We are a small workshop that builds robots to order for police and transport-security teams, each machine for a single customer.
We need a remotely driven, tracked bomb disposal robot with a manipulator arm and gripper, for work inside aircraft and trains.

1. It drives along an aisle 450 mm wide and backs out again without turning.
2. It climbs stairs of 35° and drives on the flat at 0.8 m/s or more.
3. The arm lifts 3 kg when stretched straight ahead. It reaches at least 1.25 m from its first lifting joint, and 1.5 m above the floor, for luggage racks.
4. The gripper takes objects up to 100 mm wide.
5. An operator who swings a load the wrong way must not be able to tip the machine over.
6. Two people can lift it: 50 kg at most. With the arm off it stands on a load floor of 850 by 450 mm.
7. Customers order different arm lengths from us. In the field, arm and gripper come off by gloved hand, without tools.
8. No wiring runs on the outside of the arm, where seats would catch it.
9. It runs for 2 hours at an average of 200 W, on 24 V. Batteries are changed on site with one hand tool.
10. It works outdoors from -20 to 60 °C, sealed to IP65.
11. The operator sees ahead, behind, into the gripper and over the whole scene.
12. Accessories clip to MIL-STD-1913 rails. Outputs for electrically triggered tools stay dead until two separate actions have been taken. An emergency stop on the machine leaves the radio link alive.
13. We build about 40 a year, in small lots. This is premium equipment: reliability and repair come before price, but the price must suit that volume.

The designer's answer:

**What the aisle leaves me**

A 450 mm aisle needs some steering room, so I set the machine 400 mm wide over everything. It must also climb 35° stairs. With a 260 mm going, the step edges lie 317 mm apart along the slope, and I want the tracks to span two of those gaps.

Fixed tracks of that length would be 634 + 184 = 818 mm long and just fit the load floor. But the first step is 182 mm high and their front axles would stand at 92, so they would butt against it. So I use short main tracks, 485 mm between axles, with a tracked flipper at each corner that can be raised onto the step. Laid down, the flippers give 840 mm on the ground; upright, the running gear is 669 mm long. With the antenna plate behind the tail it comes to about 732 mm.

The width then divides itself. The hull is 180 mm wide, with a 40 mm main belt and a 38 mm flipper belt on each side. Batteries and electronics go into bays inside the main belt loops, which would otherwise be empty.

**Three belts from one motor**

At each corner a steel sleeve carries the main wheel and the flipper wheel. The front sleeve is driven; the main belt turns the rear one. One motor per side therefore moves three belts. A motor in the wheel hub would be simpler, but the flipper shaft has to pass through there. So 250 W gearmotors lie across the hull and drive by 05B chain, 11 to 22 teeth.

Each side gives 12 N m. At the belt's pitch radius of 67.9 mm both sides pull 24 / 0.0679 = 353 N. A 47 kg machine with load on 35° needs 47 x 9.81 x 0.574 = 265 N. At 140 rpm the belt runs 427 mm a turn, or 1.0 m/s.

Each flipper pair shares 20 mm shafting in 42CrMo4. Raising one end of the machine, with its weight evenly shared, takes about 230 N x 0.182 m = 42 N m; the drive gives 60. A fall onto a flipper could overload the gears, so the big sprocket sits in a slip clutch: 8.3 kN x 0.3 x 2 faces x 19 mm = 95 N m. The chain then sees 3.5 kN against 16.9 at break. Two opposite keys hold each 7075 flipper frame. With three quarters of their flanks carrying, they bear 95,000 / (0.75 x 2 x 2.5 x 18 x 10) = 141 MPa at slip; one key alone, carrying on its whole flank, would bear 211, a lot for an aluminium hub that takes shocks both ways.

The flipper chain pulls inboard of the sleeve's end, so a needle bearing carries the sleeve nearest to that end, and two 6806 ball bearings locate the sleeve further out. The rear axles slide 2 mm each way to tension the main belts, by a screw reached from the tail. The rear flipper shaft is therefore in two halves with an Oldham coupling between them.

**An arm that can be shortened**

I could keep the motors at the shoulder and run chains to the elbows. That makes a light arm, but each arm length becomes a new design. Instead every joint carries its own motor inside the tube beside it, and all four housings are the same piece. The shoulder and both elbows end in the same spline, so leaving out a link gives a shorter arm. Neighbouring links lie 56 mm apart sideways and fold past each other.

The links are 434, 355 and 355 mm, and the fingertips stand 283 mm beyond the wrist: about 1.43 m in all. Full load at full reach asks 104 N m of the shoulder, of which 3 x 9.81 x 1.41 = 41 is the load itself. With my link masses the elbows and wrist need about 52, 28 and 10 N m. The drives are rated 120, 70, 40 and 15.

The largest worm set that fits the 60 mm barrel has 26 mm centres and 26:1. Alone it would carry all 120 N m, or 6.1 kN at the teeth. I let it turn the sun of a 3.48:1 planetary stage in the same barrel, which leaves 120 / (3.48 x 0.96) = 36 N m on the wheel. The wheel is aluminium bronze on a case-hardened worm. Each arm motor has a brake; the turret's brake sits on its worm.

The tubes are 6061, 50 mm outside. At the 170 N m peak the thinnest section, 50 over 46, bears 49 MPa. The screw holes take a quarter of its stiffness and treble the stress at their edges: 49 / 0.76 x 3 = 193 MPa, against 240 at yield. The spline bears 170,000 / (0.75 x 5 x 31 x 1.7 x 9.7) = 89 MPa on its 7075 hub.

The turret uses the same gears on a crossed roller bearing that takes 325 N m, three times the full load's moment. Its ring gear slips at about 90 N m, for when the tracks push the arm against a wall.

**Not falling over**

I put the turret towards the tail. Straight ahead, the load and arm pull about 6 kg m over the front axle line, and the chassis holds back 30.5 x 0.2425 = 7.4. Rearward it is 9.7 against 7.4, so the rear flippers must lie flat first. Ahead, a sharp stop can use up the 1.4 kg m to spare, so the controller must allow that reach only while the front flippers lie flat too: 30.5 x 0.42 = 12.8. Its chart lacks that rule so far. Sideways the flippers help too little: flat, they widen the stance to 194.5 mm from the centre line, but the full load at full reach puts the centre of mass more than 200 mm out. With them up, even the empty arm, stretched out, puts it about 155 mm out, past the main tracks' edge at 145.5. A wider machine would miss the aisle. So the controller keeps a load chart: sideways, 3 kg to 550 mm from the turret, 1 kg to 700, the empty hand to 850. It refuses moves beyond the chart, but can't yet tell what the hand holds. Strain gauges inside the first link's tube, on the side where the motor leaves room, must measure the load; their amplifier, and its connection to that link's board, have to be worked out.

**Gripper**

Parallel links keep the jaws square up to 120 mm of opening. One motor rolls the hand; the other turns an M8 screw that pulls a crossbar and both finger cranks. With 1.9 N m and thread friction of 0.15 the screw pulls about 2.3 kN, and the 16:112 cranks leave about 165 N at each jaw. Rubber pads at a friction of 0.5 need 30 N for 3 kg.

**Wires and power**

Supply, CAN and video run through the tubes and hollow shafts, from a board in each link box to the next. They twist as the joints turn, so I clamp them at mid-range. The turret's wires have no margin beyond ±180°, and only the controller ends its range there. If the ring gear slips, the arm can turn on, so a hard stop has to be worked out. Hand-tightened rings, M62 x 1 at the base and M45 x 1 at the tool, close over keyed connectors; unevenly spaced dowels allow one position only.

Two 25.2 V, 9 Ah packs hold 454 Wh. The tool outputs need a key switch and a separate arming command, and their relays short them until they fire. The stop button opens the drive relays and leaves the radio computer fed.

**Making forty a year**

No casting die pays at this volume. The hull is milled from 6061 billet, with 8 mm walls, thinned to 3.5 behind the bays, and a 4 mm belly; bays and boxes are milled too. Shafts and hubs are turned, deck and box covers laser cut, wheels milled from acetal. Only the belts need moulds, for 80 main and 160 flipper belts, in rubber on aramid cord.

Axles go into the hull first, then clutches, shafts and chain drives. The clutch pins are pressed in against an anvil through plugged ports in the belly. Turret, boards and bays follow, then deck, wheels, belts and flippers. The arm's joints are built on the bench and joined on the machine, and the arm is wired before its covers close.

**Against the brief**

- Aisle: met, 400 mm, with a rear camera for backing out.
- Speed: met by the gearing, 1.0 m/s. Stairs: the pull suffices; grip and balance are to be tested.
- Reach: met, 1.43 m, and about 1.65 m above the floor.
- 3 kg ahead: met by calculation, 104 N m against 120; the shoulder's worm wheel will be the arm's first wearing part.
- Gripper opening: met, 120 mm.
- Tipping: missed until the load is measured and the front flipper rule is in the chart; the load chart, with its flipper rules, is to be tested, and it cuts the sideways load.
- Mass: I budget 38.5 kg, but the pieces add up to nearer 44. Both are under 50; to be weighed.
- Load floor: met, 732 by 400 mm.
- Arm lengths: met. The hand couplings need no tools; gloves are to be tested.
- Arm wiring: met.
- Two hours: met on capacity, 454 Wh against 400, while the packs keep 88% of it; at -20 °C to be tested, but likely missed, as such cells often give about 70% there: 318 Wh, or 1.6 hours. Is that enough for the buyer, or must packs and bay grow? Two hours would take 400 / 0.7 = 571 Wh, so packs about 11 mm thicker, and the flippers pass less than 12 mm outside the doors: that gap must be checked first.
- Battery change: one key and four small screws a door. To be tested, as each pack must slide about 12 mm towards the middle of the bay to pass the flipper belt's cleats.
- IP65: missed at the battery plugs and leads, which lie in an open bay. The plugs must seal when mated and be moulded to their leads; their room has to be worked out. Hull, arm and gripper are closed with gaskets, seals and sealant, still to be tested, above all round the sliding rear axles.
- Temperature: to be tested. Such cells often may not discharge above 60 °C, and under load they run warmer than the air, so the packs' limit must be settled first.
- Views: met, with four cameras.
- Rails, tool outputs and stop: provided; the interlocks are to be tested.
- Reliability and repair: each joint unscrews from its tube, but the lives of gears, chains and belts have to be worked out.
- Price: not costed; pieces and hours must be priced for 40 a year.

One more weak spot: the left rear axle's outer ball bearing just reaches its static rating when the flipper clutch slips. That leaves nothing for a shock on the wheel, so a stronger bearing must be found before release.

The model that follows has no load gauges, sealed plugs, front flipper rule, turret stop or stronger axle bearing yet. I hold back its release for all of these, and for the frost question, as its answer may change the bay.

design.py (build123d, millimetres) builds the pieces and their assembly, and ends with product, the parts list, where each made piece names the folder of its shop programs. Its other words: bodies: what moves as one, the first standing still; joins: how the copies of a body hold; joints: a tree, each at 0 in the pose drawn; loops: pins that close a linkage; couples: gears, screws, belts and cables; order: each copy with the way it comes from, and how far; show: about six seconds of the product at work; yearly: how many are made in a year; spec: the ratings, loads, sizes and flows of such a product; drives: what moves each axis; tools: tool points with their payload; harnesses: wires and cables with their ends, holds and runs, cut to length; tolerances: datums, sizes and fits that matter, by piece. Part 1 of 5:

FILE: design.py
"""Modular tracked bomb disposal robot: four flippers, three-link arm, gripper, antenna plate and pan-tilt camera.

+x is the robot's left and -y is forward. Turned pieces lie along z; their steps are given as (diameter, z at the step's end).
"""
import math
from collections import defaultdict, namedtuple
from contextlib import contextmanager

from build123d import *


# Arm joints: a throated worm set, 26:1, turns a planetary stage, 3.48:1. 3 kg at full reach asks 104 N m of the shoulder.
#   At 104 / 120 rated / 170 peak N m the worm wheel, of aluminium bronze, carries 31 / 36 / 50 N m.
#   At the peak the worm's root bears 310 MPa, the planets' roots 555 and their flanks 1790.
#   The turret has the same gears: 18 N m on its wheel at the peak. Its ring gear slips at 90 N m, when the tracks push the arm against a wall.
# Load chart, kept by the controller with its inertial sensor: 3 kg at full reach ahead, and rearward once the rear flippers lie flat.
#   Sideways it holds the centre of mass within 95 mm of the centre line, two thirds of the way to the main tracks' edge:
#   3 kg to 550 mm from the turret, 1 kg to 700, the empty hand to 850. For more, the robot turns on the spot.

# ---------------------------------------------------------------- running gear
WHEELBASE, AXLE_Z, HALF_WIDTH = 485, 92, 200
BELT_PITCH = WHEELBASE / 25
WHEEL_TEETH, IDLER_TEETH, TRACK_TEETH, FLIPPER_TEETH = 22, 12, 72, 36
BELT_BACK, BELT_TOOTH, CLEAT_EVERY, CLEAT_TAPER = 3, 5, 3, 2.5
TRACK_X, TRACK_W, FLIPPER_X, FLIPPER_W = 128, 40, 178, 38
DISC_D, DISC_T, DISC_PCD, IDLER_D = 138, 2.5, 60, 77
WHEEL_IN, WHEEL_SEAT, WHEEL_OUT, WHEEL_PCD = 104, 138, 149, 54
STUB_PILOT, STUB_FLANGE, STUB_END, STUB_PCD, STUB_D, STUB_OD = 48, 98, 130, 61, 50, 74
NEEDLE_D, NEEDLE_CUP_L, NEEDLE_RING_L = 35, 12, 26  # a needle bearing takes the chains' pull at a sleeve's inner end, two ball bearings locate the sleeve
TRACK_TAKE_UP, DRAW_X = 2, STUB_FLANGE - 4  # each rear axle slides so far each way, drawn by a screw that is turned from the tail
BLOCK_Y, BLOCK_L, BLOCK_T, BLOCK_SCREWS = 300, 10, 9, [(0, -10), (0, 10)]  # the draw screw's abutment
WHEEL_SCREW_SEAT, DRIVE_BUSH_D, DRIVE_BUSH_HEAD = 157.5, 9, (12, 1.5)
CORD_T, CORD_EDGE = 0.8, 1  # aramid cords on the belts' pitch line
SHAFT_D, SLEEVE_D, SLEEVE_IN, SHAFT_END = 20, 30, 65.5, 193.5
COLLAR_FROM, FRAME_HUB, FRAME_KEY_L, FRAME_KEY_WAY = 164, 175, 18, 12.8  # two opposite keys drive each flipper frame
THRUST_WASHER_T, END_FLOAT = 1.5, 0.2
HUB_FACE = SLEEVE_IN - THRUST_WASHER_T - END_FLOAT
OLDHAM_D, OLDHAM_L, OLDHAM_WEB, OLDHAM_TONGUE, OLDHAM_SLOT = 40, 23, 4, 10, 5  # joins the rear flipper shaft's halves, which follow their own axles
OLDHAM_X = OLDHAM_L + END_FLOAT + OLDHAM_WEB / 2 - HUB_FACE
TENSIONER_D, TENSIONER_THROW, TENSIONER_FLANGE, TENSIONER_PCD, TENSIONER_SEAT = 26, 2, 40, 33, 2.8
# ISO 606 roller chains and their sprockets
Chain = namedtuple("Chain", "name pitch roller tooth plate cheek row large small grams")
TRACK_CHAIN = Chain("05B-1", pitch=8, roller=5, tooth=2.8, plate=7, cheek=2, row=0, large=22, small=11, grams=1.45)
FLIPPER_CHAIN = Chain("06B-2", pitch=9.525, roller=6.35, tooth=5.2, plate=8.2, cheek=4, row=10.24, large=18, small=9, grams=7.2)  # breaks at 16.9 kN; pulls 2.2 rated, 3.5 at the clutch's slip
TRACK_LANE, FLIPPER_LANE = 76.5, 54.5  # chain planes, from the centre line
CHAIN_LINKS = {"front flippers": 26, "right track": 46, "left track": 60, "rear flippers": 66}
DRIVE_D, DRIVE_PCD, DRIVE_HEX, BRACKET_T, BRACKET_W, CHAIN_TAKE_UP = 52, 40, 12, 8, 52, 4
TRACK_DRIVE, FLIPPER_DRIVE = (46, 109, 127), (38, 86, 99)  # where gearhead, motor and brake end
SPROCKET_OUT, BRIDGE_FROM, BRIDGE_SEAT = {TRACK_CHAIN: 20, FLIPPER_CHAIN: 25.5}, 33, 37  # from the gearhead's face
BRIDGE_SCREWS = [(u, v) for u in (-7, 7) for v in (-26, 26)]
CLUTCH_SEAT, CLUTCH_D, CLUTCH_FLATS, LINING_T, CLUTCH_PLATE_T, DISC_SPRING_H = 30, 45, 26, 1, 4, 2.95
CLUTCH_FRONT, CLUTCH_BACK = FLIPPER_CHAIN.tooth / 2, FLIPPER_CHAIN.tooth / 2 + FLIPPER_CHAIN.row
CLUTCH_NUT, CROSS_PIN, PIN_HOLE = CLUTCH_BACK + LINING_T + CLUTCH_PLATE_T + 2 * DISC_SPRING_H, 38, 6  # reamed together: H7 in the shaft, N7 in the hub's thin wall
PIN_NECK, PIN_EDGE = 27.6, 7  # a hub's diameter at its cross pin, and its length beyond it
# Locknuts KM with their DIN 5406 tab washers MB: thread, outside and width of the nut, width of its slots and of the tabs; the washer's thickness, rim, outside, and radius at its inner tab
Locknut = namedtuple("Locknut", "thread outside width slot washer rim tabs tongue")
KM6, KM2 = Locknut(30, 45, 7, 5, 1.25, 38, 49, 12.5), Locknut(15, 25, 5, 4, 1, 21, 28, 6)
LOCK_TABS, NUT_SLOT_DEPTH, TAB_PLAY, CLUTCH_TAB, TOOL_TAB = 13, 2, 0.1, 50, 90  # the last two: where the slots for the inner tabs lie
ANVIL_PORT, PLUG_HEAD, PLUG_L = 16, (20, 2.5), 5  # a plugged port in the belly under each cross pin, for the press's anvil
ANGLE_X, ANGLE_FACE, ANGLE_SCREWS = 0, 2.5, [(-7, 42), (7, 42)]  # the flipper shafts' encoders, from the axle outward
CODE_RING_D, FLIPPER_RING_D, CODE_RING_T, READ_GAP = 20, 28, 2.5, 0.8  # a read head's long edge faces its ring

# ---------------------------------------------------------------- hull and deck
HULL_X, HULL_Y, HULL_WALL = 90, 308, 8
BELLY_Z, FLOOR_Z, SHELF_Z, CHIN_Y, NOSE_Z = 54, 58, 79, 254, 78  # belly, floor and shelves
RIM_Z, GASKET_T, THIN_GASKET, DECK_T = 127, 1, 0.5, 4
DECK_W = 2 * HULL_X - 1  # it drops in between the bays
DECK_Z = RIM_Z + GASKET_T + DECK_T
BAY_HALF, BAY_FLOOR, BAY_OUT, BAY_LOW, BAY_HIGH, BAY_WALL = 168, 95, 144, -50, 56, 5
TURRET_X, TURRET_Y, TURRET_Z, TURRET_BOSS_D, TURRET_BOSS_Z = -26, 161, 100, 75, 141
SLEW_BORE, SLEW_OD, SLEW_FROM, SLEW_TO = 45, 70, 23, 33  # crossed roller bearing, over the worm's level; it bears 325 N m, three times the full load's moment
SLEW_SEAL, SLEW_NUT, TURRET_TOP = (52, 62, 4), (53, 4.7), 21
LOCK_SCREW, LOCK_SCREW_L, LOCK_TIP, LOCK_ANGLES = 3, 4, (2, 0.8), (0, 180)  # brass-tipped screws lock the bearing's nut on its thread
RING_SIDE, KEY_WAY_W, KEY_WAY_DEPTH = 77.5, 6, 1.6  # the bearing ring's flange, and its grooves for the lock screws' key
TOLERANCE_RING = (52, 54, 8)  # holds the turret's ring gear
TURRET_SCREWS = [(a, b) for a in (-32, 32) for b in (-32, 32)]
POD_D, POD_L, POD_RISE, POD_SET_SCREWS = 42, 52, 37, ((90, 210, 330), [18])
PODS = [(18, -256, 0), (52, 253, 180)]  # x, y, heading
DECK_POSTS = [(-50, -171), (-31, -171), (-12, -171), (24, -171), (43, -171), (-48, 60), (-26, 60)]
BAY_POSTS = [(-68, 46), (-111, 46), (-133, 46)]
POST_THREAD, POST_PITCH, POST_SHANK, POST_TIP, POST_CONTACT_D = 8, 0.75, 5.5, 8, 3  # only a post's plastic shank touches the metal it sits in
DECK_RAIL, DECK_VENT, STOP_SWITCH, HATCH = (56, -84), (72, 59), (73, 172), (-47, -246)
DECK_GROMMETS, GROMMET_HOLE = [(8, -153), (27, 160)], 7
DECK_SCREWS = [(s * 86, y) for s in (-1, 1) for y in (-270, -215, -165, -115, -66, -20, 26, 75, 125, 175, 225, 280)] + [(-30, -304), (10, -304)]
DECK_BLANKS, DECK_SEAM = [(16, 277), (-33, 231), (13, 139), (-35, 95), (42, -42), (-2, -91), (-22, -184)], -193
SEAM_W, SEAM_DEPTH = 0.8, 0.3
HATCH_SCREWS = [(x, y) for x in (-28, 28) for y in (-40, 40)]
TAB_SCREWS = [(s * x, -304) for s in (-1, 1) for x in (52, 72)]
TAIL_BAR_SCREWS = [(-42, 304), (52, 304)]
NOSE_SCREWS = [(-63, 108), (-42, 104), (5, 104), (27, 108), (62, 108), (-42, 88), (5, 88)]
TOW_BOLTS = [(-34, 118), (34, 118)]
GUARD_X, GUARD_Y, GUARD_Z, GUARD_D, TAB_T = 84, -321, 84, 6, 3
TAIL_GLAND, MAIN_SWITCH, ARMING_SWITCH = (-56, 116), (-65, 94), (-44, 94)
STAND_X, STAND_W, STAND_T = -9, 48, 8
STAND_SCREWS, PLATE_SCREWS = [(STAND_X + u, z) for u in (-14, 14) for z in (92, 118)], [(STAND_X + u, y) for u in (-18, 18) for y in (323, 337)]
BAY_SCREWS = [(u, v) for u in (-145, 145) for v in (-24, 22)]
BAY_COVER_SCREWS = [(s * u, v) for s in (-1, 1) for u in (95, 158) for v in (-47.5, 53.5)]
GUIDE_SCREWS = (-130, 0, 130)
HULL_BOARDS, PAD_Z = [(-50, 44), (-50, 96)], 62
BOARD_HOLES = [(a, b) for a in (-25, 25) for b in (-20, 20)]
POWER_BOARD, POWER_HOLES = (38, 3), [(a, b) for a in (-53, 53) for b in (-41, 41)]
CONTROLLER, CONTROLLER_HOLES = (128, 3), [(a, b) for a in (-24, 24) for b in (-39, 39)]
COMPUTER, COMPUTER_HOLES = (-90, -23), [(a, b) for a in (-64, 64) for b in (-13, 13)]
BAY_WINDOW, BATTERY_HOLES, LEAD_THROUGH = (-65, 13), [(9, 0), (27, 0)], (6, 8)  # a lead-through's lengths inside and outside
PLATE_Z, PLATE_T, MAST, STUB_AERIAL, PLATE_RAIL, PLATE_SOCKET = 225, 10, (-40, 382), (52, 299), (9, 344), (15, 289, 226)
WELL, WELL_AT, WELL_RIM, WELL_DEPTH = (19, 19, 3.5), 18, 9, 7.5  # its mouth, behind the plate's socket; it is filled with resin
WELL_UNDERCUT = 8  # degrees: the well opens downward, and its dovetailed walls key the resin in

# ---------------------------------------------------------------- arm
SHOULDER_Z, LINK_STEP, TUBE_OFFSET = 230, 56, 20
LINKS = [(434, 50, 217), (355, 140, 108), (355, 230, 138)]  # length along the tube, heading from +y toward +z, place of the box
TOOL_HEADING = 175
TUBE_D, SPIGOT_D, TUBE_SCREW_ANGLES, HOUSING_SCREW_ANGLES = 50, 46, (45, 135, 225, 315), (45, 90, 135, 225, 270, 315)
TUBE_BORE, TUBE_SEAT, TUBE_SCREW, BOX_SPIGOT, ROOT_SPIGOT = 45, 45.3, 8, 20, 15
HOUSING_HALF, BARREL_R, HOUSING_BACK, HOUSING_FLAT = 26, 30, 40, 29
COLLAR_Z, SPIGOT_Z, CAP_Z, CAP_D, CAP_PCD = 35, 53, 39, 46, 34
COVER_D, COVER_PCD, COVER_SEAT = 56, 49, -24.5
ROOT_Z, BOX_W, BOX_H, BOX_L, BOX_COVER_T = 30, 47, 75, 62, 1.5
BOX_SCREWS = [(y, z) for y in (-34, 0, 34) for z in (-28, 0, 28) if (y, z) != (0, 0)]
TUBE_POSTS = [(125, 20), (75, 20), (100, 38)]  # angle, distance from the tube's end
WORM_CENTRES, WORM_MODULE, WORM_RATIO, LEAD_ANGLE = 26, 1.5, 26, 6.8
WORM_WHEEL_D = WORM_MODULE * WORM_RATIO / math.cos(math.radians(LEAD_ANGLE))
WORM_LEAD = math.pi * WORM_WHEEL_D / WORM_RATIO
WORM_TIP_D, WORM_ROOT_D, WORM_GROOVE, WORM_HALF = 15.7, 9, 1.2, 8
WHEEL_HALF, WHEEL_OD, WHEEL_ENTRY = 6, 43.2, 3.5  # a throated wheel goes in so far beside its place
THROAT_R, HOB_R = WORM_CENTRES - WORM_WHEEL_D / 2 - WORM_MODULE, WORM_CENTRES - WORM_WHEEL_D / 2 + 1.25 * WORM_MODULE
PLANET_MODULE, SUN_TEETH, PLANET_TEETH, PLANETS, PLANET_FROM, PLANET_TO, PLANET_PIN = 0.8, 23, 17, 5, 8, 18, 6
RING_TEETH, PLANET_PCD = SUN_TEETH + 2 * PLANET_TEETH, PLANET_MODULE * (SUN_TEETH + PLANET_TEETH)
PLANET_RATIO = 1 + RING_TEETH / SUN_TEETH
RING_D, RING_FROM, SUN_FROM, CARRIER_FACE = 51.5, PLANET_FROM - 0.1, -6.4, PLANET_TO + 0.1
RING_REBATE = (48.6, RING_FROM + 0.4, 0)  # keeps a ring gear's rim clear of the worm
MAIN_BEARING, MAIN_SEAL, HOUSING_FACE, TAIL_BEARING, DRY_FLOOR, QUILL_END, QUILL_BORE = 18.5, 25.5, 29.5, -7.5, -15.5, -19.2, 7.8
WORM_BORE, WORM_COLLAR, WORM_END, JOURNAL_D, THRUST_T, SHIM_T = 19, 15, 26.5, 7.98, 3.1, 0.2
THRUST_SEAT = WORM_COLLAR + THRUST_T
MOTOR_D, GEARHEAD_L, BRAKE_L, MOTOR_PCD, MOTOR_PLATE_T = 32, 36, 20, 26, 4
MOTOR_L = {"turret": 80, "shoulder": 108, "first elbow": 96, "second elbow": 96, "wrist": 80}  # with the gearhead
BRAKE_CAP_T, BRAKE_SCREWS_PCD, BRAKE_TAIL, BRAKE_FLAT = 6, 37, 58, 3.4  # the turret's brake
MOTOR_PLATE_SCREWS = [(-19.5, 21), (19.5, 21), (7, 3.5)]
WIRE_WAY, SHAFT_OUTLET, SHAFT_SHOULDER, OUTPUT_END = (-18, 13.5), 55.5, 35, 71.5
SPLINE_TEETH, SPLINE_BORE, SPLINE_D, SPLINE_W = 6, 18, 22, 5  # ISO 14, centred on its outside; the tooth at the wire outlet is left out, so a hub goes on one way only
SPLINE_ROOT, SPLINE_PLAY, SPLINE_FROM, SPLINE_PILOT, SPLINE_SEAT = 17, 0.08, 39.5, 5, SPLINE_D + 0.02  # a hub's plain pilot clears the cutter's run-out
ENCODER_SCREWS, ENCODER_T = [(-5, 16), (5, 16)], 3.5
SOCKET_Z, POST_Z, SOCKET_PCD, POST_DOWEL_PCD, POST_D = 146.5, 160, 44, 50, 32
POST_DOWEL_ANGLES, TOOL_DOWEL_ANGLES = (90, 210), (90, 180)  # each coupling goes on one way only

# ---------------------------------------------------------------- gripper, along its axis from the rear
GRIPPER_X, WRIST_AT, TOOL_HUB = 68, 78, 30
END_BOX, GEAR_CASE, NOSE, YOKE, YOKE_FRONT = 28, 114, 146, 181, 203
GRIP_GEAR_MODULE, GRIP_GEAR_TEETH, PINION_FLAT = 0.8, 18, 2.52
ROLL_PINION_TEETH, ROLL_TEETH = 17, 23  # at 6 / 8 N m their flanks bear 1150 / 1330 MPa, their roots 235 / 310
ROLL_FROM, ROLL_TO, ROLL_HUB, ROLL_JOURNAL = 130, 142, 10, 8  # the roll pinion has a bearing on each side of its teeth
GRIP_MOTOR_Y, ROLL_MOTOR_Y, MOTOR_ROOM = GRIP_GEAR_MODULE * GRIP_GEAR_TEETH, GRIP_GEAR_MODULE * (ROLL_PINION_TEETH + ROLL_TEETH) / 2, 27
PINION_L, PINION_SCREW = 11, 8.5
CASE_SCREWS = [(x, y) for x in (-15.5, 15.5) for y in (-22, 22)]
LID_SCREWS = [(x, y) for x in (-17.5, 17.5) for y in (-34.5, 34.5)]
GRIP_BOARD_HOLES = [(0, -28.5), (0, 28.5)]
TOOL_PCD = 35
FINGER_L, FINGER_SHUT, CRANK = 112, 14.5, 16
FINGER_PIVOT, GUIDE_OFFSET = (46, 213), (12, -9)
JAW_OPENING, SCREW_PITCH = 120, 1.25
NUT_D, NUT_L = 19, 12  # the crossbar's boss round its thread; with the jaws open it stands in the camera ring
PAD_H, PADS = 8, [(x, z) for x in (-12.5, 12.5) for z in (12, 33)]
JAW_Y = FINGER_PIVOT[0] - FINGER_L * math.sin(math.radians(FINGER_SHUT))
JAW_SOLE = PAD_H - JAW_Y + 0.02
FINGER_OPEN = math.degrees(math.asin((JAW_OPENING / 2 + JAW_Y - FINGER_PIVOT[0]) / FINGER_L))
NUT_STROKE = CRANK * (math.sin(math.radians(FINGER_SHUT)) + math.sin(math.radians(FINGER_OPEN)))
CAMERA_WAY = (14, 30)  # radius and angle of the camera lead's way through the yoke
GUIDE_PIN_R, NOSE_DOWELS, DOWEL_HOLE, GRIP_MOTOR_L = 14, [(16.7, 15), (-16.7, -15)], 2.99, 78
YOKE_SIDE_SCREWS = [(-15, 197), (15, 197)]

PITCH = {2: 0.4, 2.5: 0.45, 3: 0.5, 4: 0.7, 5: 0.8, 6: 1, 8: 1.25, 10: 1.5, 12: 1.5, 16: 1}
CLEAR = {2: 2.4, 2.5: 2.9, 3: 3.4, 4: 4.5, 5: 5.5, 6: 6.6, 8: 9}
PLAY, HEX_PLAY = 0.04, 0.1  # come off every pilot and slip fit, and lie between the flats of a hexagon drive
BACKLASH, K5, N7 = 0.08, 0.01, 0.012  # K5 goes on a bearing's shaft or a hardened pin, N7 comes off its bore
R6 = 0.033  # comes off a drawn needle cup's bore in light metal, which is still N7 for the ball bearing behind it


# ================================================================ features
def polar(r, angle, at=(0, 0)):
    return at[0] + r * math.cos(math.radians(angle)), at[1] + r * math.sin(math.radians(angle))


def circle_of(count, pcd, start=0, at=(0, 0)):
    return [polar(pcd / 2, start + 360 * k / count, at) for k in range(count)]


def shifted(points, by):
    return [(a + by[0], b + by[1]) for a, b in points]


def quarters(points):
    """An outline from its first quarter, mirrored both ways."""
    return [(s * a, t * b) for s, t in ((1, 1), (-1, 1), (-1, -1), (1, -1)) for a, b in points[::s * t]]


def on(face, level, points=((0, 0),)):
    """Places on a face, z pointing out of it. The points give the other two coordinates in the order x, y, z."""
    k, sign = "XYZ".index(face[1]), 1 if face[0] == "+" else -1
    return [Location(Plane((*p[:k], level, *p[k:]), x_dir=[i == (k + 1) % 3 for i in range(3)], z_dir=[sign * (i == k) for i in range(3)])) for p in points]


def around(r, angles, levels, at=(0, 0)):
    """Places on a cylinder along z, pointing outward."""
    return [Pos(*at, z) * Rot(0, 0, a) * Pos(r, 0, 0) * Rot(0, 90, 0) for a in angles for z in levels]


def outline(points, plane=Plane.XY, r=0, only=None):
    """A polygon with all its corners rounded, or only those named."""
    with BuildSketch(plane) as s:
        with BuildLine():
            Polyline(*points, close=True)
        make_face()
        if r:
            fillet([s.vertices().sort_by_distance(at)[0] for at in only] if only else s.vertices(), r)
    return s.sketch


def oblong(w, h, r, plane=Plane.XY, at=((0, 0),)):
    with BuildSketch(plane) as s:
        with Locations(*at):
            if 2 * r >= min(w, h):
                SlotOverall(max(w, h), min(w, h), rotation=0 if w > h else 90)
            elif r:
                RectangleRounded(w, h, r)
            else:
                Rectangle(w, h)
    return s.sketch


def discs(d, plane=Plane.XY, at=((0, 0),)):
    with BuildSketch(plane) as s:
        with Locations(*at):
            Circle(d / 2)
    return s.sketch


def level(axis, value):
    """The plane square to an axis; its sketch coordinates are the other two, in the order x, y, z."""
    return {"X": Plane.YZ.offset(value), "Y": Plane.XZ.offset(-value), "Z": Plane.XY.offset(value)}[axis]


def pad(sketch, axis, length, mode=Mode.ADD):
    extrude(sketch, abs(length), dir=[math.copysign(axis == a, length) for a in "XYZ"], mode=mode)


def pocket(sketch, axis, length):
    pad(sketch, axis, length, Mode.SUBTRACT)


def turned(start, outside, bore=(), lead=0.4):
    """Half section of a turned piece, with a lead-in on every free edge. A third number in a step gives it a lead-in of its own."""
    def corners(steps):
        levels = [start] + [s[1] for s in steps]
        return [(s[0] / 2, z, s[2] if len(s) > 2 else lead) for s, a, b in zip(steps, levels, levels[1:]) for z in (a, b)]
    ring = corners(outside) + corners(bore or [(0, outside[-1][1])])[::-1]
    points = []
    for a, (r, z, c), b in zip(ring[-1:] + ring, ring, ring[1:] + ring[:1]):
        u, v = Vector(r - a[0], z - a[1]), Vector(b[0] - r, b[1] - z)
        if r and c and u.cross(v).Z > 0 and min(u.length, v.length) > 2.2 * c:
            points += [Vector(r, z) - u.normalized() * c, Vector(r, z) + v.normalized() * c]
        else:
            points.append(Vector(r, z))
    return outline(points, Plane.XZ)


def spun(points):
    """A solid of revolution about z through (radius, z) points."""
    with BuildPart() as p:
        revolve(outline(points, Plane.XZ), Axis.Z)
    return p.part


def cut(places, tool):
    with Locations(*places):
        add(tool, mode=Mode.SUBTRACT)


def drilled(places, d, depth):
    cut(places, spun([(0, 0), (d / 2, 0), (d / 2, -depth), (0, -depth)]))


def blind(places, d, depth):
    cut(places, spun([(0, 0), (d / 2, 0), (d / 2, -depth), (0, -depth - 0.3 * d)]))


def centred(places):
    cut(places, spun([(0, 0), (0.98, 0), (0, -1.7)]))


def tapped(places, m, depth):
    """A blind thread, with its core hole two pitches deeper."""
    core, end = (m - PITCH[m]) / 2, depth + 2 * PITCH[m]
    cut(places, spun([(0, 0), (m / 2, 0), (m / 2, -depth), (core, -depth), (core, -end), (0, -end - 0.6 * core)]))


def countersunk(places, m, depth):
    head, r = 1.12 * m, CLEAR[m] / 2
    cut(places, spun([(0, 0.5), (head, 0.5), (head, 0), (r, r - head), (r, -depth), (0, -depth)]))


def bored(places, *steps, lead=0.5):
    """A stepped bore of (diameter, depth) with a lead-in at its mouth."""
    points = [(0, 0), (steps[0][0] / 2 + lead, 0)] if lead else [(0, 0)]
    for (d, depth), top in zip(steps, [lead] + [s[1] for s in steps]):
        points += [(d / 2, -top), (d / 2, -depth)]
    cut(places, spun(points + [(0, -steps[-1][1])]))


def keyseat(d, width, depth, z0, z1, square=False, side=1):
    """DIN 6885 seat on the +x or -x side of a shaft. For a square-ended key its round ends lie beyond the key."""
    pocket(oblong(width, z1 - z0 + width * square, width, level("X", side * (d / 2 - depth)), [(0, (z0 + z1) / 2)]), "X", side * (depth + 1))


def keyway(width, to):
    """DIN 6885 way on the +x side of a bore."""
    Box(to, width, 400, align=(Align.MIN, Align.CENTER, Align.CENTER), mode=Mode.SUBTRACT)


def hexagon(af, z):
    return outline(circle_of(6, af / math.cos(math.pi / 6)), level("Z", z))


def involute(module, teeth, helix=0, shift=0, thinning=BACKLASH):
    """Pitch radius and base radius of a gear of 20 degrees, and half a tooth's angle at any radius."""
    slant, rise = math.cos(math.radians(helix)), math.tan(math.radians(20))
    pitch_r, angle = module * teeth / slant / 2, math.atan(rise / slant)
    base = pitch_r * math.cos(angle)

    def half(r):
        roll = math.acos(min(base / r, 1))
        return math.degrees((math.pi / 2 + 2 * shift * rise) / teeth - thinning / 2 / pitch_r + math.tan(angle) - angle - math.tan(roll) + roll)
    return pitch_r, base, half


def gear_face(module, teeth, z, addendum=1, dedendum=1.25, thinning=BACKLASH):
    """Spur teeth, one of them on +x."""
    pitch_r, base, half = involute(module, teeth, thinning=thinning)
    tip, root = pitch_r + addendum * module, pitch_r - dedendum * module
    foot = max(base, root)
    with BuildSketch(level("Z", z)) as s:
        with BuildLine():
            for k in range(teeth):
                a, b = 360 * k / teeth, 360 * (k + 1) / teeth
                for side in (-1, 1):
                    if root < foot:
                        Line(polar(root, a + side * half(foot)), polar(foot, a + side * half(foot)))
                    ThreePointArc(*[polar(r, a + side * half(r)) for r in (foot, (foot + tip) / 2, tip)])
                ThreePointArc(polar(tip, a - half(tip)), polar(tip, a), polar(tip, a + half(tip)))
                Line(polar(root, a + half(foot)), polar(root, b - half(foot)))
        make_face()
    return s.sketch


class Loop:
    """Pitch line of a toothed belt or chain: the large wheel at the origin, the small one on +x, as far off as its length allows."""

    def __init__(self, pitch, large, small, count):
        self.pitch, self.large, self.small, self.count = pitch, large, small, count
        self.R, self.r = large * pitch / math.tau, small * pitch / math.tau
        self.centres = (count - (large + small) / 2) * pitch / 2
        for _ in range(20):
            self.leave = math.degrees(math.acos((self.R - self.r) / self.centres))
            self.run = self.centres * math.sin(math.radians(self.leave))
            self.centres += (count - small * self.leave / 180 - large * (1 - self.leave / 180)) * pitch / 2 - self.run

    def at(self, s):
        """The place s pitches on from the small wheel's far side, its x pointing outward."""
        s %= self.count
        side, s = (1, s) if s <= self.count / 2 else (-1, self.count - s)
        along = (s - self.small * self.leave / 360) * self.pitch
        if along <= 0:
            return Pos(self.centres, 0) * Rot(0, 0, side * s * 360 / self.small) * Pos(self.r, 0)
        if along <= self.run:
            return Pos(self.centres, 0) * Rot(0, 0, side * self.leave) * Pos(self.r, side * along)
        return Rot(0, 0, side * (180 - (self.count / 2 - s) * 360 / self.large)) * Pos(self.R, 0)

    def face(self, offset, z):
        R, r, far = self.R + offset, self.r + offset, (self.centres, 0)
        with BuildSketch(level("Z", z)) as s:
            with BuildLine():
                ThreePointArc(polar(R, self.leave), (-R, 0), polar(R, -self.leave))
                ThreePointArc(polar(r, self.leave, far), polar(r, 0, far), polar(r, -self.leave, far))
                for a in (self.leave, -self.leave):
                    Line(polar(R, a), polar(r, a, far))
            make_face()
        return s.sketch


TRACK = Loop(BELT_PITCH, WHEEL_TEETH, WHEEL_TEETH, TRACK_TEETH)
FLIPPER = Loop(BELT_PITCH, WHEEL_TEETH, IDLER_TEETH, FLIPPER_TEETH)
CHAIN_OF = {name: FLIPPER_CHAIN if "flippers" in name else TRACK_CHAIN for name in CHAIN_LINKS}
CHAINS = {name: Loop(chain.pitch, chain.large, chain.small, CHAIN_LINKS[name]) for name, chain in CHAIN_OF.items()}
# Each chain drive: its side (+1 left), its chain plane, and the y of its axle.
CHAIN_DRIVES = {"front flippers": (1, FLIPPER_LANE, -WHEELBASE / 2), "right track": (-1, TRACK_LANE, -WHEELBASE / 2),
                "left track": (1, TRACK_LANE, -WHEELBASE / 2), "rear flippers": (1, FLIPPER_LANE, WHEELBASE / 2)}
DRIVE_Y = {name: y - math.copysign(CHAINS[name].centres, y) for name, (_, _, y) in CHAIN_DRIVES.items()}
DRIVE_FACE = {name: lane - SPROCKET_OUT[CHAIN_OF[name]] for name, (_, lane, _) in CHAIN_DRIVES.items()}
BRACKET_FEET, BRIDGE_FOOT = (-20, 0, 20), 23
BRACKET_SCREWS = {name: [(side * (DRIVE_FACE[name] + BRACKET_T / 2), DRIVE_Y[name] + d) for d in BRACKET_FEET] for name, (side, _, _) in CHAIN_DRIVES.items()}
BRIDGE_FEET = {name: [(DRIVE_FACE[name] + BRIDGE_FOOT, DRIVE_Y[name])] * ("flippers" in name) for name in CHAIN_DRIVES}
TURRET_FEET = [(a, b) for a in (-29, 33) for b in (-29, 31)]


# ================================================================ standard parts
def shank(d, length, top=0):
    return [(0, -length), (0.38 * d, -length), (d / 2, 0.12 * d - length), (d / 2, top)]


def make_screw(standard, d, length):
    with BuildPart() as p:
        if standard == "ISO4762":
            r, top, key = {2: 1.9, 2.5: 2.25, 3: 2.75, 4: 3.5, 5: 4.25, 6: 5, 8: 6.5}[d], d, {2: 1.5, 2.5: 2, 3: 2.5, 4: 3, 5: 4, 6: 5, 8: 6}[d]
            add(spun(shank(d, length) + [(r, 0), (r, 0.9 * d), (r - 0.1 * d, d), (0, d)]))
        elif standard == "ISO7380":
            r, top, key = {2.5: 2.35, 3: 2.85, 4: 3.8, 5: 4.75, 6: 5.25, 8: 7}[d], 0.55 * d, {2.5: 1.5, 3: 2, 4: 2.5, 5: 3, 6: 4, 8: 5}[d]
            with BuildSketch(Plane.XZ):
                with BuildLine():
                    Polyline((0.42 * d, top), (0, top), *shank(d, length), (r, 0), (r, 0.15 * top))
                    RadiusArc((0.42 * d, top), (r, 0.15 * top), 1.1 * r)
                make_face()
            revolve(axis=Axis.Z)
        elif standard == "ISO10642":
            top, key = 0, {2.5: 1.5, 3: 2, 4: 2.5, 5: 3, 8: 5}[d]
            add(spun(shank(d, length, -0.62 * d) + [(1.12 * d, 0), (0, 0)]))
        elif standard == "ISO4026":
            top, key = 0, d / 2
            add(spun(shank(d, length) + [(0, 0)]))
        else:
            top, key = 0, 0
            add(spun(shank(d, length) + [(0, 0)]))
            pad(hexagon({6: 10}[d], 0), "Z", {6: 4}[d])
        if key:
            pocket(hexagon(key, top), "Z", -0.42 * d)
    return p.part


def make_ring(bore, outside, width):
    """A washer, plain bush, lip seal or thrust bearing."""
    with BuildPart() as p:
        revolve(turned(0, [(outside, width)], [(bore, width)], lead=0), Axis.Z)
    return p.part


def make_inner_ring(bore, outside, width):
    return make_ring(bore, bore + 0.32 * (outside - bore), width)


def make_outer_ring(bore, outside, width):
    return make_ring(bore + 0.32 * (outside - bore) + 0.4, outside, width)


def make_needle_inner_ring():
    with BuildPart() as p:
        revolve(turned(0, [(NEEDLE_D, NEEDLE_RING_L, 0.8)], [(SLEEVE_D, NEEDLE_RING_L, 0.3)]), Axis.Z)
    return p.part


def make_o_ring(bore, cord):
    with BuildPart() as p:
        Torus((bore + cord) / 2, cord / 2)
    return p.part


def make_dowel(d, length):
    with BuildPart() as p:
        revolve(turned(0, [(d, length)], lead=d / 10), Axis.Z)
    return p.part


KEYS = {(3, 3, 10): "A", (6, 6, FRAME_KEY_L): "B", (5, 3, 10): "B"}  # A has round ends, B square ones


def make_key(width, height, length):
    with BuildPart() as p:
        pad(oblong(width, length, width * (KEYS[width, height, length] == "A"), level("X", 0), [(0, length / 2)]), "X", height)
    return p.part


def make_locknut(nut):
    with BuildPart() as p:
        revolve(turned(0, [(nut.outside, nut.width)], [(nut.thread, nut.width)]), Axis.Z)
        with PolarLocations(nut.outside / 2, 4):
            Box(2 * NUT_SLOT_DEPTH, nut.slot, 3 * nut.width, mode=Mode.SUBTRACT)
    return p.part


def make_tab_washer(nut):
    """Its inner tab lies on +x, and the outer tab there is bent up into a slot of the nut."""
    tab, upright = nut.slot - TAB_PLAY, nut.outside / 2 - NUT_SLOT_DEPTH + TAB_PLAY
    with BuildPart() as p:
        with BuildSketch():
            with PolarLocations(nut.tabs / 2, LOCK_TABS - 1, 360 / LOCK_TABS, 360 - 360 / LOCK_TABS):
                Rectangle(nut.tabs - nut.thread, tab)
            Circle(nut.tabs / 2, mode=Mode.INTERSECT)
            Circle(nut.rim / 2)
            Circle(nut.thread / 2, mode=Mode.SUBTRACT)
            with Locations((nut.tongue, 0)):
                Rectangle(upright - nut.tongue, tab, align=(Align.MIN, Align.CENTER))
        extrude(amount=nut.washer)
        pad(oblong(nut.washer, tab, 0, at=[(upright + nut.washer / 2, 0)]), "Z", nut.tabs / 2 - upright + nut.washer / 2)
    return p.part


def tab_slot(nut, angle, z0, z1):
    """The slot in a thread for a tab washer's inner tab; its round ends lie beyond z0 and z1."""
    width = nut.slot + TAB_PLAY
    with BuildPart(mode=Mode.PRIVATE) as slot:
        pad(oblong(width, z1 - z0 + width, width, level("X", nut.tongue - TAB_PLAY), [(0, (z0 + z1) / 2)]), "X", nut.thread / 2)
    cut([Rot(0, 0, angle)], slot.part)


def make_lock_screw():
    (tip, length), r = LOCK_TIP, LOCK_SCREW / 2
    with BuildPart() as p:
        revolve(turned(-LOCK_SCREW_L, [(tip, length - LOCK_SCREW_L, 0), (LOCK_SCREW, 0, 0.2)]), Axis.Z)
        pocket(hexagon(r, 0), "Z", -r)
    return p.part


def make_circlip(groove, outside, width):
    with BuildPart() as p:
        add(make_ring(groove, outside, width))
        keyway(4, outside)
    return p.part


def make_cable_gland():
    with BuildPart() as p:
        add(spun([(2.6, -8), (6, -8), (6, 5.5), (8.4, 5.5), (8.4, 16), (6, 22), (2.05, 22), (2.05, 8), (2.6, 8)]))
        pad(hexagon(15, 0), "Z", 3.5)
        drilled(on("+Z", 4), 5.2, 5)
    return p.part


def make_belly_plug():
    with BuildPart() as p:
        revolve(turned(-PLUG_L, [(ANVIL_PORT, 0, 0.6), PLUG_HEAD]), Axis.Z)
        pocket(hexagon(6, PLUG_HEAD[1]), "Z", -4)
    return p.part


def make_grommet(bore, groove, wall):
    with BuildPart() as p:
        revolve(turned(-wall - 1.5, [(groove + 2, -wall), (groove, 0), (groove + 3, 1.5)], [(bore, 1.5)], lead=0.5), Axis.Z)
    return p.part


def make_flanged_bush(bore, outside, length, flange):
    with BuildPart() as p:
        revolve(turned(1 - length, [(outside, 0), (flange, 1)], [(bore, 1)], lead=0), Axis.Z)
    return p.part


def make_tie_mount():
    with BuildPart() as p:
        pad(oblong(12, 12, 1.5), "Z", 1.2)
        pad(oblong(7, 5, 0), "Z", 3)
        pocket(oblong(3.4, 6, 0, level("Z", 1.2)), "Z", 1)
    return p.part


def make_coupling_socket(d):
    with BuildPart() as p:
        revolve(turned(-10, [(d, 0)], [(0, -5), (d - 3, 0)], lead=0.3), Axis.Z)
    return p.part


def make_coupling_plug(socket_d, d, length):
    with BuildPart() as p:
        revolve(turned(-4.5, [(socket_d - 3.1, 0.5), (d, length)], lead=0.3), Axis.Z)
    return p.part


def make_terminal_post():
    with BuildPart() as p:
        revolve(turned(-POST_SHANK, [(POST_THREAD, 0), (11, 5, 1), (5.5, 10), (8, 13, 1)], [(POST_CONTACT_D, 8, 0), (0, 13)]), Axis.Z)
    return p.part


def make_terminal_contact():
    with BuildPart() as p:
        revolve(turned(-POST_TIP, [(POST_CONTACT_D, 8)], lead=0), Axis.Z)
    return p.part


def make_lead_through():
    with BuildPart() as p:
        revolve(turned(-LEAD_THROUGH[0], [(10, 0), (11, LEAD_THROUGH[1])]), Axis.Z)
        pad(hexagon(13, 0), "Z", 4)
    return p.part


def make_panel_socket():
    with BuildPart() as p:
        revolve(turned(-6, [(12, 9), (14, 15)], [(0, 8), (9, 15)]), Axis.Z)
        pad(hexagon(14, 0), "Z", 3)
    return p.part


def rail(slots, holes):
    """MIL-STD-1913 accessory rail along y, on z = 0."""
    length = 10 * slots + 5
    with BuildPart() as p:
        pad(outline(RAIL_SECTION, level("Y", -length / 2)), "Y", length)
        pocket(oblong(30, 5.23, 0, level("Z", RAIL_H - 3), [(0, 10.01 * (k - (slots - 1) / 2)) for k in range(slots)]), "Z", 4)
        bored(on("+Z", RAIL_H, [(0, -holes / 2), (0, holes / 2)]), (8, RAIL_H - 3), (4.5, RAIL_H), lead=0)
    return p.part


RAIL_H = 9.4
RAIL_HALF = [(7.8, 0), (7.8, 3.6), (10.6, 6.4), (10.6, 6.9), (8.1, RAIL_H)]
RAIL_SECTION = RAIL_HALF + [(-x, z) for x, z in RAIL_HALF[::-1]]
RAIL_HOLES = {"Long rail": 110, "Middle rail": 60, "Short rail": 30}


def make_long_rail():
    return rail(12, RAIL_HOLES["Long rail"])


def make_middle_rail():
    return rail(7, RAIL_HOLES["Middle rail"])


def make_short_rail():
    return rail(4, RAIL_HOLES["Short rail"])


# ================================================================ worm joint
# The joint turns about x. The tube lies along z at y = TUBE_OFFSET, its cap toward +z.
# The worm's wheel turns the sun of a planetary stage, whose carrier is the output shaft.
WORM_AT, TUBE_AT = (0, WORM_CENTRES), (0, TUBE_OFFSET)
CAP_SCREWS = circle_of(6, CAP_PCD, 0, TUBE_AT)
COVER_SCREWS = circle_of(3, COVER_PCD, 40)
SHOULDER_CONE = 10  # the housing's back corners fall away round cap and collar


def worm_seats():
    """What the worm, its cap and its motor plate need in a housing."""
    bored(on("+Z", CAP_Z, [WORM_AT]), (WORM_BORE, CAP_Z + THRUST_SEAT), (12, CAP_Z + THRUST_SEAT + 9))
    bored(on("-Z", -SPIGOT_Z, [WORM_AT]), (17, SPIGOT_Z - THRUST_SEAT - 8))
    tapped(on("+Z", CAP_Z, CAP_SCREWS), 3, 7)
    tapped(on("-Z", -SPIGOT_Z, MOTOR_PLATE_SCREWS), 3, 7)


def wheel_chamber(top, floor):
    """Room for a worm wheel, and for its way into mesh."""
    pocket(oblong(WHEEL_OD + 1 + WHEEL_ENTRY, WHEEL_OD + 1, WHEEL_OD, level("X", top), [(-WHEEL_ENTRY / 2, 0)]), "X", floor - top)


def shoulder_relief(r):
    """A 45 degree fall round the back half of a boss of radius r that stands on z = 0."""
    c = SHOULDER_CONE
    with BuildPart() as p:
        revolve(outline([(r, 0), (r + c, -c), (r + 2 * c, 0)], Plane.XZ), Axis.Z, 180)
        for side in (-1, 1):
            x = side * (r + c)
            revolve(outline([(x, 0), (x, -c), (x - c, 0)], Plane.XZ), Axis((x, 0, 0), (0, 0, 1)), 180)
    return p.part

def make_joint_housing():
    with BuildPart() as p:
        with BuildSketch(Plane.YZ):
            Circle(BARREL_R)
            Rectangle(HOUSING_BACK, 2 * BARREL_R, align=(Align.MIN, Align.CENTER))
            Rectangle(100, 2 * HOUSING_FLAT, mode=Mode.INTERSECT)
        extrude(amount=HOUSING_HALF, both=True)
        cut([Pos(*TUBE_AT, HOUSING_FLAT)], shoulder_relief(CAP_D / 2 + 0.5))
        cut([Pos(*TUBE_AT, -HOUSING_FLAT) * Rot(0, 180, 0)], shoulder_relief(TUBE_D / 2 + 0.5))
        pad(discs(CAP_D, level("Z", HOUSING_FLAT), [TUBE_AT]), "Z", CAP_Z - HOUSING_FLAT)
        with Locations(TUBE_AT):
            r = (SPIGOT_D - PLAY) / 2
            add(spun([(0, -SPIGOT_Z), (r - 0.5, -SPIGOT_Z), (r, 0.5 - SPIGOT_Z), (r, -COLLAR_Z), (TUBE_D / 2, -COLLAR_Z), (TUBE_D / 2, -HOUSING_FLAT), (0, -HOUSING_FLAT)]))
        pad(discs(COVER_D, level("X", HOUSING_HALF)), "X", HOUSING_FACE - HOUSING_HALF)
        bored(on("+X", HOUSING_FACE), (52 - N7, HOUSING_FACE - MAIN_BEARING), (RING_D, HOUSING_FACE - RING_FROM))
        wheel_chamber(RING_FROM, TAIL_BEARING + 1)
        bored(on("-X", -HOUSING_HALF), (COVER_D + 0.4, HOUSING_HALF + COVER_SEAT), lead=0)
        bored(on("-X", COVER_SEAT), (43, DRY_FLOOR - COVER_SEAT))  # dry chamber for encoder and wires
        bored(on("-X", DRY_FLOOR), (28 - N7, TAIL_BEARING - DRY_FLOOR), (26, 10), lead=0.3)
        tapped(on("-X", COVER_SEAT, COVER_SCREWS), 2.5, 6.5)
        tapped(on("-X", DRY_FLOOR, ENCODER_SCREWS), 2, 5.2)
        worm_seats()
        drilled(on("-Z", -SPIGOT_Z, [WIRE_WAY]), 5.6, 44)
        tapped(around(SPIGOT_D / 2, HOUSING_SCREW_ANGLES, (-COLLAR_Z - 5, -COLLAR_Z - 13), TUBE_AT), 4, 5.2)
    return p.part


def make_joint_cover():
    with BuildPart() as p:
        revolve(turned(-3.6, [(43 - PLAY, -2.7, 0.3), (40.6, -0.6), (43 - PLAY, 0), (COVER_D, 2.5)], [(38, 1), (0, 2.1), (38, 2.5)]), Axis.Z)
        countersunk(on("+Z", 2.5, circle_of(3, COVER_PCD, -40)), 2.5, 2.5)
    return p.part


def cap_spigot(thickness):
    pad(discs(WORM_BORE - PLAY, level("Z", CAP_Z), [WORM_AT]), "Z", THRUST_SEAT + SHIM_T + 0.5 - CAP_Z)
    with Locations((*WORM_AT, THRUST_SEAT + SHIM_T)):
        Cone((WORM_BORE - PLAY) / 2 - 0.5, (WORM_BORE - PLAY) / 2, 0.5, align=(Align.CENTER, Align.CENTER, Align.MIN))
    bored(on("-Z", THRUST_SEAT + SHIM_T, [WORM_AT]), (12, 10), lead=0.3)
    bored(on("+Z", CAP_Z + thickness, CAP_SCREWS), (6, thickness - 2), (CLEAR[3], thickness), lead=0)


def make_worm_cap():
    with BuildPart() as p:
        pad(discs(CAP_D, level("Z", CAP_Z), [TUBE_AT]), "Z", 4)
        chamfer(p.edges().sort_by(Axis.Z)[-1], 0.5)
        cap_spigot(4)
    return p.part


BRAKE_SCREWS = circle_of(3, BRAKE_SCREWS_PCD, 30)


def make_brake_cap():
    with BuildPart() as p:  # the turret's worm cap
        pad(oblong(45, 51, 45, level("Z", CAP_Z), [(0, (TUBE_OFFSET + WORM_CENTRES) / 2)]), "Z", BRAKE_CAP_T)
        cap_spigot(BRAKE_CAP_T)
        bored(on("+Z", CAP_Z + BRAKE_CAP_T, [WORM_AT]), (12, 3), (9, 20), lead=0.3)
        drilled(on("+Z", CAP_Z + BRAKE_CAP_T, shifted(BRAKE_SCREWS, WORM_AT)), 3, BRAKE_CAP_T)
    return p.part


def make_turret_brake():
    with BuildPart() as p:
        revolve(turned(0, [(44, BRAKE_L)], [(9, 2, 0), (30.4, 10, 0), (9, BRAKE_L)]), Axis.Z)
        bored(on("+Z", BRAKE_L, BRAKE_SCREWS), (6, 5), (CLEAR[3], BRAKE_L), lead=0)
    return p.part


def make_turret_brake_disc():
    with BuildPart() as p:
        revolve(turned(2.1, [(30, 9.9)], [(8, 9.9, 0)]), Axis.Z)
        pad(oblong(1, 5, 0, level("Z", 2.1), [(BRAKE_FLAT + 0.52, 0)]), "Z", 7.8)
    return p.part


def worm_blank(stock=0, tail=False):
    """The worm before threading."""
    z, neck = WORM_COLLAR, WORM_ROOT_D - 0.04
    with BuildPart() as p:
        revolve(turned(-38, [(JOURNAL_D + stock, -z), (WORM_TIP_D, 2 - z), (neck, -WORM_HALF), (WORM_TIP_D, WORM_HALF, 1.3),
                             (neck, z - 2), (WORM_TIP_D, z), (JOURNAL_D + stock, BRAKE_TAIL if tail else WORM_END)]), Axis.Z)
    return p.part


def make_worm(tail=False):
    root, top = WORM_ROOT_D / 2, WORM_TIP_D / 2 + 0.3
    mouth = WORM_GROOVE / 2 + (top - root) * math.tan(math.radians(20))
    with BuildPart() as groove:
        with BuildLine():
            turn = Helix(WORM_LEAD, WORM_LEAD, root)
        sweep(outline([(root, -WORM_GROOVE / 2), (top, -mouth), (top, mouth), (root, WORM_GROOVE / 2)], Plane.XZ), turn, is_frenet=True)
    with BuildPart() as p:
        add(worm_blank(0, tail), rotation=(0, 0, 90))
        for k in range(-2, 2):
            cut([Pos(0, 0, k * WORM_LEAD)], groove.part)
        keyseat(8, 3, 1.8, -37, -27)  # one size over DIN 6885, like the gearhead's key
        centred(on("+Z", BRAKE_TAIL if tail else WORM_END))
    return p.part


def make_turret_worm():
    with BuildPart() as p:
        add(make_worm(tail=True))
        pocket(oblong(8, 24, 0, level("X", BRAKE_FLAT), [(0, BRAKE_TAIL)]), "X", 1)
    return p.part


def worm_wheel_blank(start, hub, bore):
    with BuildPart() as p:
        revolve(turned(start, [(23, -WHEEL_HALF), (WHEEL_OD, WHEEL_HALF, 0)] + hub, [(bore, hub[-1][1], 0.3)]), Axis.Z)
    return p.part


def throat_rise(z):
    """How far the hob's arc stands over the root, so far beside the wheel's middle."""
    return HOB_R - math.sqrt(HOB_R ** 2 - z ** 2)


def throated_teeth():
    """Cuts gaps that wrap round the worm, and leaves a tooth on +x."""
    Torus(WORM_CENTRES, THROAT_R, mode=Mode.SUBTRACT)
    sections = []
    for z in (-6.2, -5, -3, 0, 3, 5, 6.2):
        pitch_r, _, half = involute(WORM_MODULE, WORM_RATIO, LEAD_ANGLE, throat_rise(z) / WORM_MODULE)
        root, twist = WORM_CENTRES - HOB_R + throat_rise(z), math.degrees(z * math.tan(math.radians(LEAD_ANGLE)) / pitch_r)
        radii = (root, 0.6 * root + 0.2 * WHEEL_OD, WHEEL_OD / 2 + 0.2)
        left, right = [polar(r, twist + half(r)) for r in radii], [polar(r, twist + 360 / WORM_RATIO - half(r)) for r in radii]
        with BuildSketch(level("Z", z), mode=Mode.PRIVATE) as s:
            with BuildLine():
                ThreePointArc(*left)
                Line(left[2], right[2])
                ThreePointArc(*right[::-1])
                Line(right[0], left[0])
            make_face()
        sections.append(s.sketch)
    with BuildPart(mode=Mode.PRIVATE) as gap:
        loft(sections)
    cut([Rot(0, 0, 360 * k / WORM_RATIO) for k in range(WORM_RATIO)], gap.part)


JOINT_WHEEL = (SUN_FROM, [(34, PLANET_FROM - 0.1)], 17.2)


def sun_spline(z):
    return gear_face(PLANET_MODULE, SUN_TEETH, z, 1.1, 0.6, BACKLASH - PLAY)


def ring_teeth(z):
    return gear_face(PLANET_MODULE, RING_TEETH, z, 1.25, 0.7, -BACKLASH / 2)


def make_worm_wheel():
    with BuildPart() as p:
        add(worm_wheel_blank(*JOINT_WHEEL))
        throated_teeth()
        pocket(sun_spline(SUN_FROM), "Z", PLANET_FROM - SUN_FROM)
    return p.part


def gear_cut(module, teeth, z0, z1):
    """What the hob takes from a spur gear between two levels."""
    with BuildPart() as p:
        pad(discs(module * (teeth + 2) + 1, level("Z", z0)), "Z", z1 - z0)
        pocket(gear_face(module, teeth, z0), "Z", z1 - z0)
    return p.part


def sun_blank(stock=0):
    with BuildPart() as p:  # its teeth run on through the worm wheel as a spline
        revolve(turned(SUN_FROM, [(PLANET_MODULE * (SUN_TEETH + 2) - 0.02, PLANET_TO, 0.3)], [(14 - stock, 6, 0.3), (12.4, PLANET_TO)]), Axis.Z)
    return p.part


def make_sun_gear():
    with BuildPart() as p:
        add(sun_blank())
        add(gear_cut(PLANET_MODULE, SUN_TEETH, SUN_FROM, PLANET_TO), mode=Mode.SUBTRACT)
    return p.part


def planet_blank(stock=0):
    with BuildPart() as p:  # runs in grease on its hardened pin
        revolve(turned(PLANET_FROM, [(PLANET_MODULE * (PLANET_TEETH + 2) - 0.02, PLANET_TO)], [(PLANET_PIN + PLAY - stock, PLANET_TO)], lead=0.3), Axis.Z)
    return p.part


def make_planet_gear():
    with BuildPart() as p:
        add(planet_blank())
        add(gear_cut(PLANET_MODULE, PLANET_TEETH, PLANET_FROM, PLANET_TO), mode=Mode.SUBTRACT)
    return p.part


def ring_blank():
    with BuildPart() as p:  # knurled outside and pressed into the housing
        revolve(turned(RING_FROM, [RING_REBATE, (RING_D + 0.08, MAIN_BEARING)], [(44.2, PLANET_TO + 0.1, 0), (48.6, MAIN_BEARING, 0)]), Axis.Z)
    return p.part


def make_ring_gear():
    with BuildPart() as p:
        add(ring_blank())
        pocket(ring_teeth(RING_FROM), "Z", MAIN_BEARING - RING_FROM)
    return p.part


def turret_ring_blank():
    with BuildPart() as p:  # smooth outside, so that it can slip
        revolve(turned(RING_FROM, [RING_REBATE, (TOLERANCE_RING[0], PLANET_TO, 0.7)], [(44.2, PLANET_TO, 0)]), Axis.Z)
    return p.part


def make_turret_ring_gear():
    with BuildPart() as p:
        add(turret_ring_blank())
        pocket(ring_teeth(RING_FROM), "Z", PLANET_TO - RING_FROM)
    return p.part


def make_worm_coupling():
    with BuildPart() as p:
        revolve(turned(0, [(15, 23.7)], [(8, 23.7)]), Axis.Z)
        keyway(3, 5.4)
    return p.part


def make_motor_plate():
    with BuildPart() as p:
        pad(discs(45.5, level("Z", -SPIGOT_Z), [TUBE_AT]), "Z", -MOTOR_PLATE_T)
        pad(discs(17 - PLAY, level("Z", -SPIGOT_Z), [WORM_AT]), "Z", 2.5)
        chamfer(p.edges().sort_by(Axis.Z)[-1], 0.5)
        bored(on("-Z", -SPIGOT_Z - MOTOR_PLATE_T, [WORM_AT]), (19, 1.5), (11.5, 7))
        countersunk(on("+Z", -SPIGOT_Z, circle_of(4, MOTOR_PCD, 45, WORM_AT)), 3, MOTOR_PLATE_T)
        drilled(on("+Z", -SPIGOT_Z, MOTOR_PLATE_SCREWS), CLEAR[3], MOTOR_PLATE_T)
        pocket(oblong(17, 7, 3.5, level("Z", -SPIGOT_Z), shifted([WIRE_WAY], (-5, 0))), "Z", -MOTOR_PLATE_T)
    return p.part


# An output shaft begins as a quill through the sun, and widens into the planet carrier.
CARRIER = [(12, DRY_FLOOR - 1.1), (11.5, DRY_FLOOR), (12 + 0.6 * K5, CARRIER_FACE), (40 + K5, MAIN_SEAL), (42, TOOL_HUB)]
PLANET_PINS = circle_of(PLANETS, PLANET_PCD)
WRIST_PINS = circle_of(2, PLANET_PCD)  # the wrist bears a seventh of the shoulder's torque


SPLINE_FLANK = 180 / SPLINE_TEETH  # a flank's angle to the middle of its gap
SPLINE_GAP = SPLINE_ROOT * math.tan(math.radians(SPLINE_FLANK)) - (SPLINE_W - SPLINE_PLAY) / math.cos(math.radians(SPLINE_FLANK))  # at its floor
OUTLET_FLAT = 8.2


def output_shaft_blank():
    with BuildPart() as p:
        revolve(turned(QUILL_END, CARRIER + [(POST_D, SHAFT_SHOULDER), (SPLINE_D, OUTPUT_END)], [(QUILL_BORE, 60, 0.9), (8, OUTPUT_END, 0)]), Axis.Z)
        blind(on("-Z", CARRIER_FACE, PLANET_PINS), PLANET_PIN - N7, 8.6)
        pocket(oblong(SPLINE_D, OUTPUT_END, 0, level("X", -OUTLET_FLAT), [(0, SPLINE_FROM + OUTPUT_END / 2)]), "X", -SPLINE_D)
        drilled(on("-X", -SPLINE_D / 2, [(0, SHAFT_OUTLET)]), 8, SPLINE_D / 2)
    return p.part


def make_output_shaft():
    with BuildPart() as gap:
        floor = oblong(SPLINE_GAP, OUTPUT_END + SPLINE_GAP, SPLINE_GAP, level("X", SPLINE_ROOT / 2), [(0, SPLINE_FROM + OUTPUT_END / 2)])
        extrude(floor, (SPLINE_D - SPLINE_ROOT) / 2 + 0.5, taper=-SPLINE_FLANK)
    with BuildPart() as p:
        add(output_shaft_blank())
        cut([Rot(0, 0, (2 * k + 1) * SPLINE_FLANK) for k in range(SPLINE_TEETH)], gap.part)
    return p.part


def hub_spline(heading, plane=Plane.XY, at=(0, 0)):
    """The bore of a hub on an output shaft; its middle groove lies at the heading."""
    with BuildSketch(plane) as s:
        with Locations(at):
            with PolarLocations(SPLINE_D / 2, SPLINE_TEETH - 1, heading - 180 + 2 * SPLINE_FLANK, 360 - 2 * SPLINE_FLANK):
                Rectangle(SPLINE_D - SPLINE_ROOT / 2, SPLINE_W)
            Circle(SPLINE_SEAT / 2, mode=Mode.INTERSECT)
            Circle(SPLINE_BORE / 2)
    return s.sketch


TOOL_HEX, TOOL_FACE = 17, TOOL_HUB + 10
TOOL_DOWELS = [polar(TOOL_PCD / 2, a) for a in TOOL_DOWEL_ANGLES]


def wrist_shaft_blank():
    with BuildPart() as p:
        revolve(turned(QUILL_END, CARRIER + [(19.2, TOOL_FACE - 1.5), (13.5, TOOL_FACE), (KM2.thread, TOOL_FACE + 6, 0.7)], [(QUILL_BORE, 24, 0.9), (10, TOOL_FACE + 6, 0.5)]), Axis.Z)
    return p.part


def make_wrist_shaft():
    with BuildPart() as p:
        add(wrist_shaft_blank())
        pocket(discs(24, level("Z", TOOL_HUB)) - hexagon(TOOL_HEX - HEX_PLAY, TOOL_HUB), "Z", 9)
        tab_slot(KM2, TOOL_TAB, TOOL_FACE, TOOL_FACE + 6)
        blind(on("-Z", CARRIER_FACE, WRIST_PINS), PLANET_PIN - N7, 8.6)
    return p.part


def tool_hub_blank():
    with BuildPart() as p:
        revolve(turned(TOOL_HUB, [(36, TOOL_HUB + 3.5), (42, TOOL_FACE)], [(TOOL_HEX - 0.2, TOOL_FACE)]), Axis.Z)
    return p.part


def make_tool_hub():
    with BuildPart() as p:
        add(tool_hub_blank())
        pocket(hexagon(TOOL_HEX, TOOL_HUB), "Z", 10)
        blind(on("+Z", TOOL_FACE, TOOL_DOWELS), 4, 4.5)
    return p.part


GRIP_D, GRIP_H, TOOL_GRIPS, BASE_GRIPS = 8, 6, (12, 51, TOOL_HUB + 5), (24, 67, -2)  # count, diameter of the ring, lower edge


def finger_grips(count, d, z):
    drilled(on("+Z", z + GRIP_H, circle_of(count, d + 6)), GRIP_D, GRIP_H)


def make_tool_ring():
    with BuildPart() as p:
        revolve(turned(TOOL_HUB + 0.5, [(51, TOOL_FACE + 6)], [(36.3, TOOL_HUB + 3.5), (45.4, TOOL_FACE, 0), (45, TOOL_FACE + 6)]), Axis.Z)
        finger_grips(*TOOL_GRIPS)
    return p.part


def make_tool_boss():
    with BuildPart() as p:
        revolve(turned(TOOL_FACE, [(45, TOOL_FACE + 8, 0.7)], [(KM2.tabs + 1, TOOL_FACE + 8)]), Axis.Z)
        with BuildSketch(level("Z", TOOL_FACE)):  # the screws' seats open into the bore
            with PolarLocations(TOOL_PCD / 2 - 3, 4, 45):
                SlotCenterToCenter(6, 6)
        extrude(amount=3.5, mode=Mode.SUBTRACT)
        drilled(on("-Z", TOOL_FACE, circle_of(4, TOOL_PCD, 45)), CLEAR[3], 8)
        drilled(on("-Z", TOOL_FACE, TOOL_DOWELS), 4.1, 8)
    return p.part


def make_arm_motor(axis):
    length, brake = MOTOR_L[axis], axis != "turret"
    with BuildPart() as p:  # brake, motor and two-stage gearhead
        revolve(turned(-length - BRAKE_L * brake, [(20, -length)] * brake + [(MOTOR_D - 0.4, -GEARHEAD_L), (MOTOR_D, 0), (19 - PLAY, 1.4)], [(0, -8), (8.2, 1.4)], lead=0.3), Axis.Z)
        drilled(on("+Z", 0, circle_of(4, MOTOR_PCD, 45)), 3, 6)
    return p.part


def make_arm_motor_shaft():
    with BuildPart() as p:
        revolve(turned(-7.9, [(8 - 0.02, 18)]), Axis.Z)
        pad(oblong(3, 10, 1.5, level("X", 0), [(0, 12.5)]), "X", 5.2)
    return p.part


def make_quill_liner():
    r = (QUILL_BORE - PLAY) / 2
    return spun([(r - 0.4, 40), (r - 0.4, 0.7), (r + 0.6, -0.3), (r + 1.2, -0.3), (r, 0.9), (r, 40)])
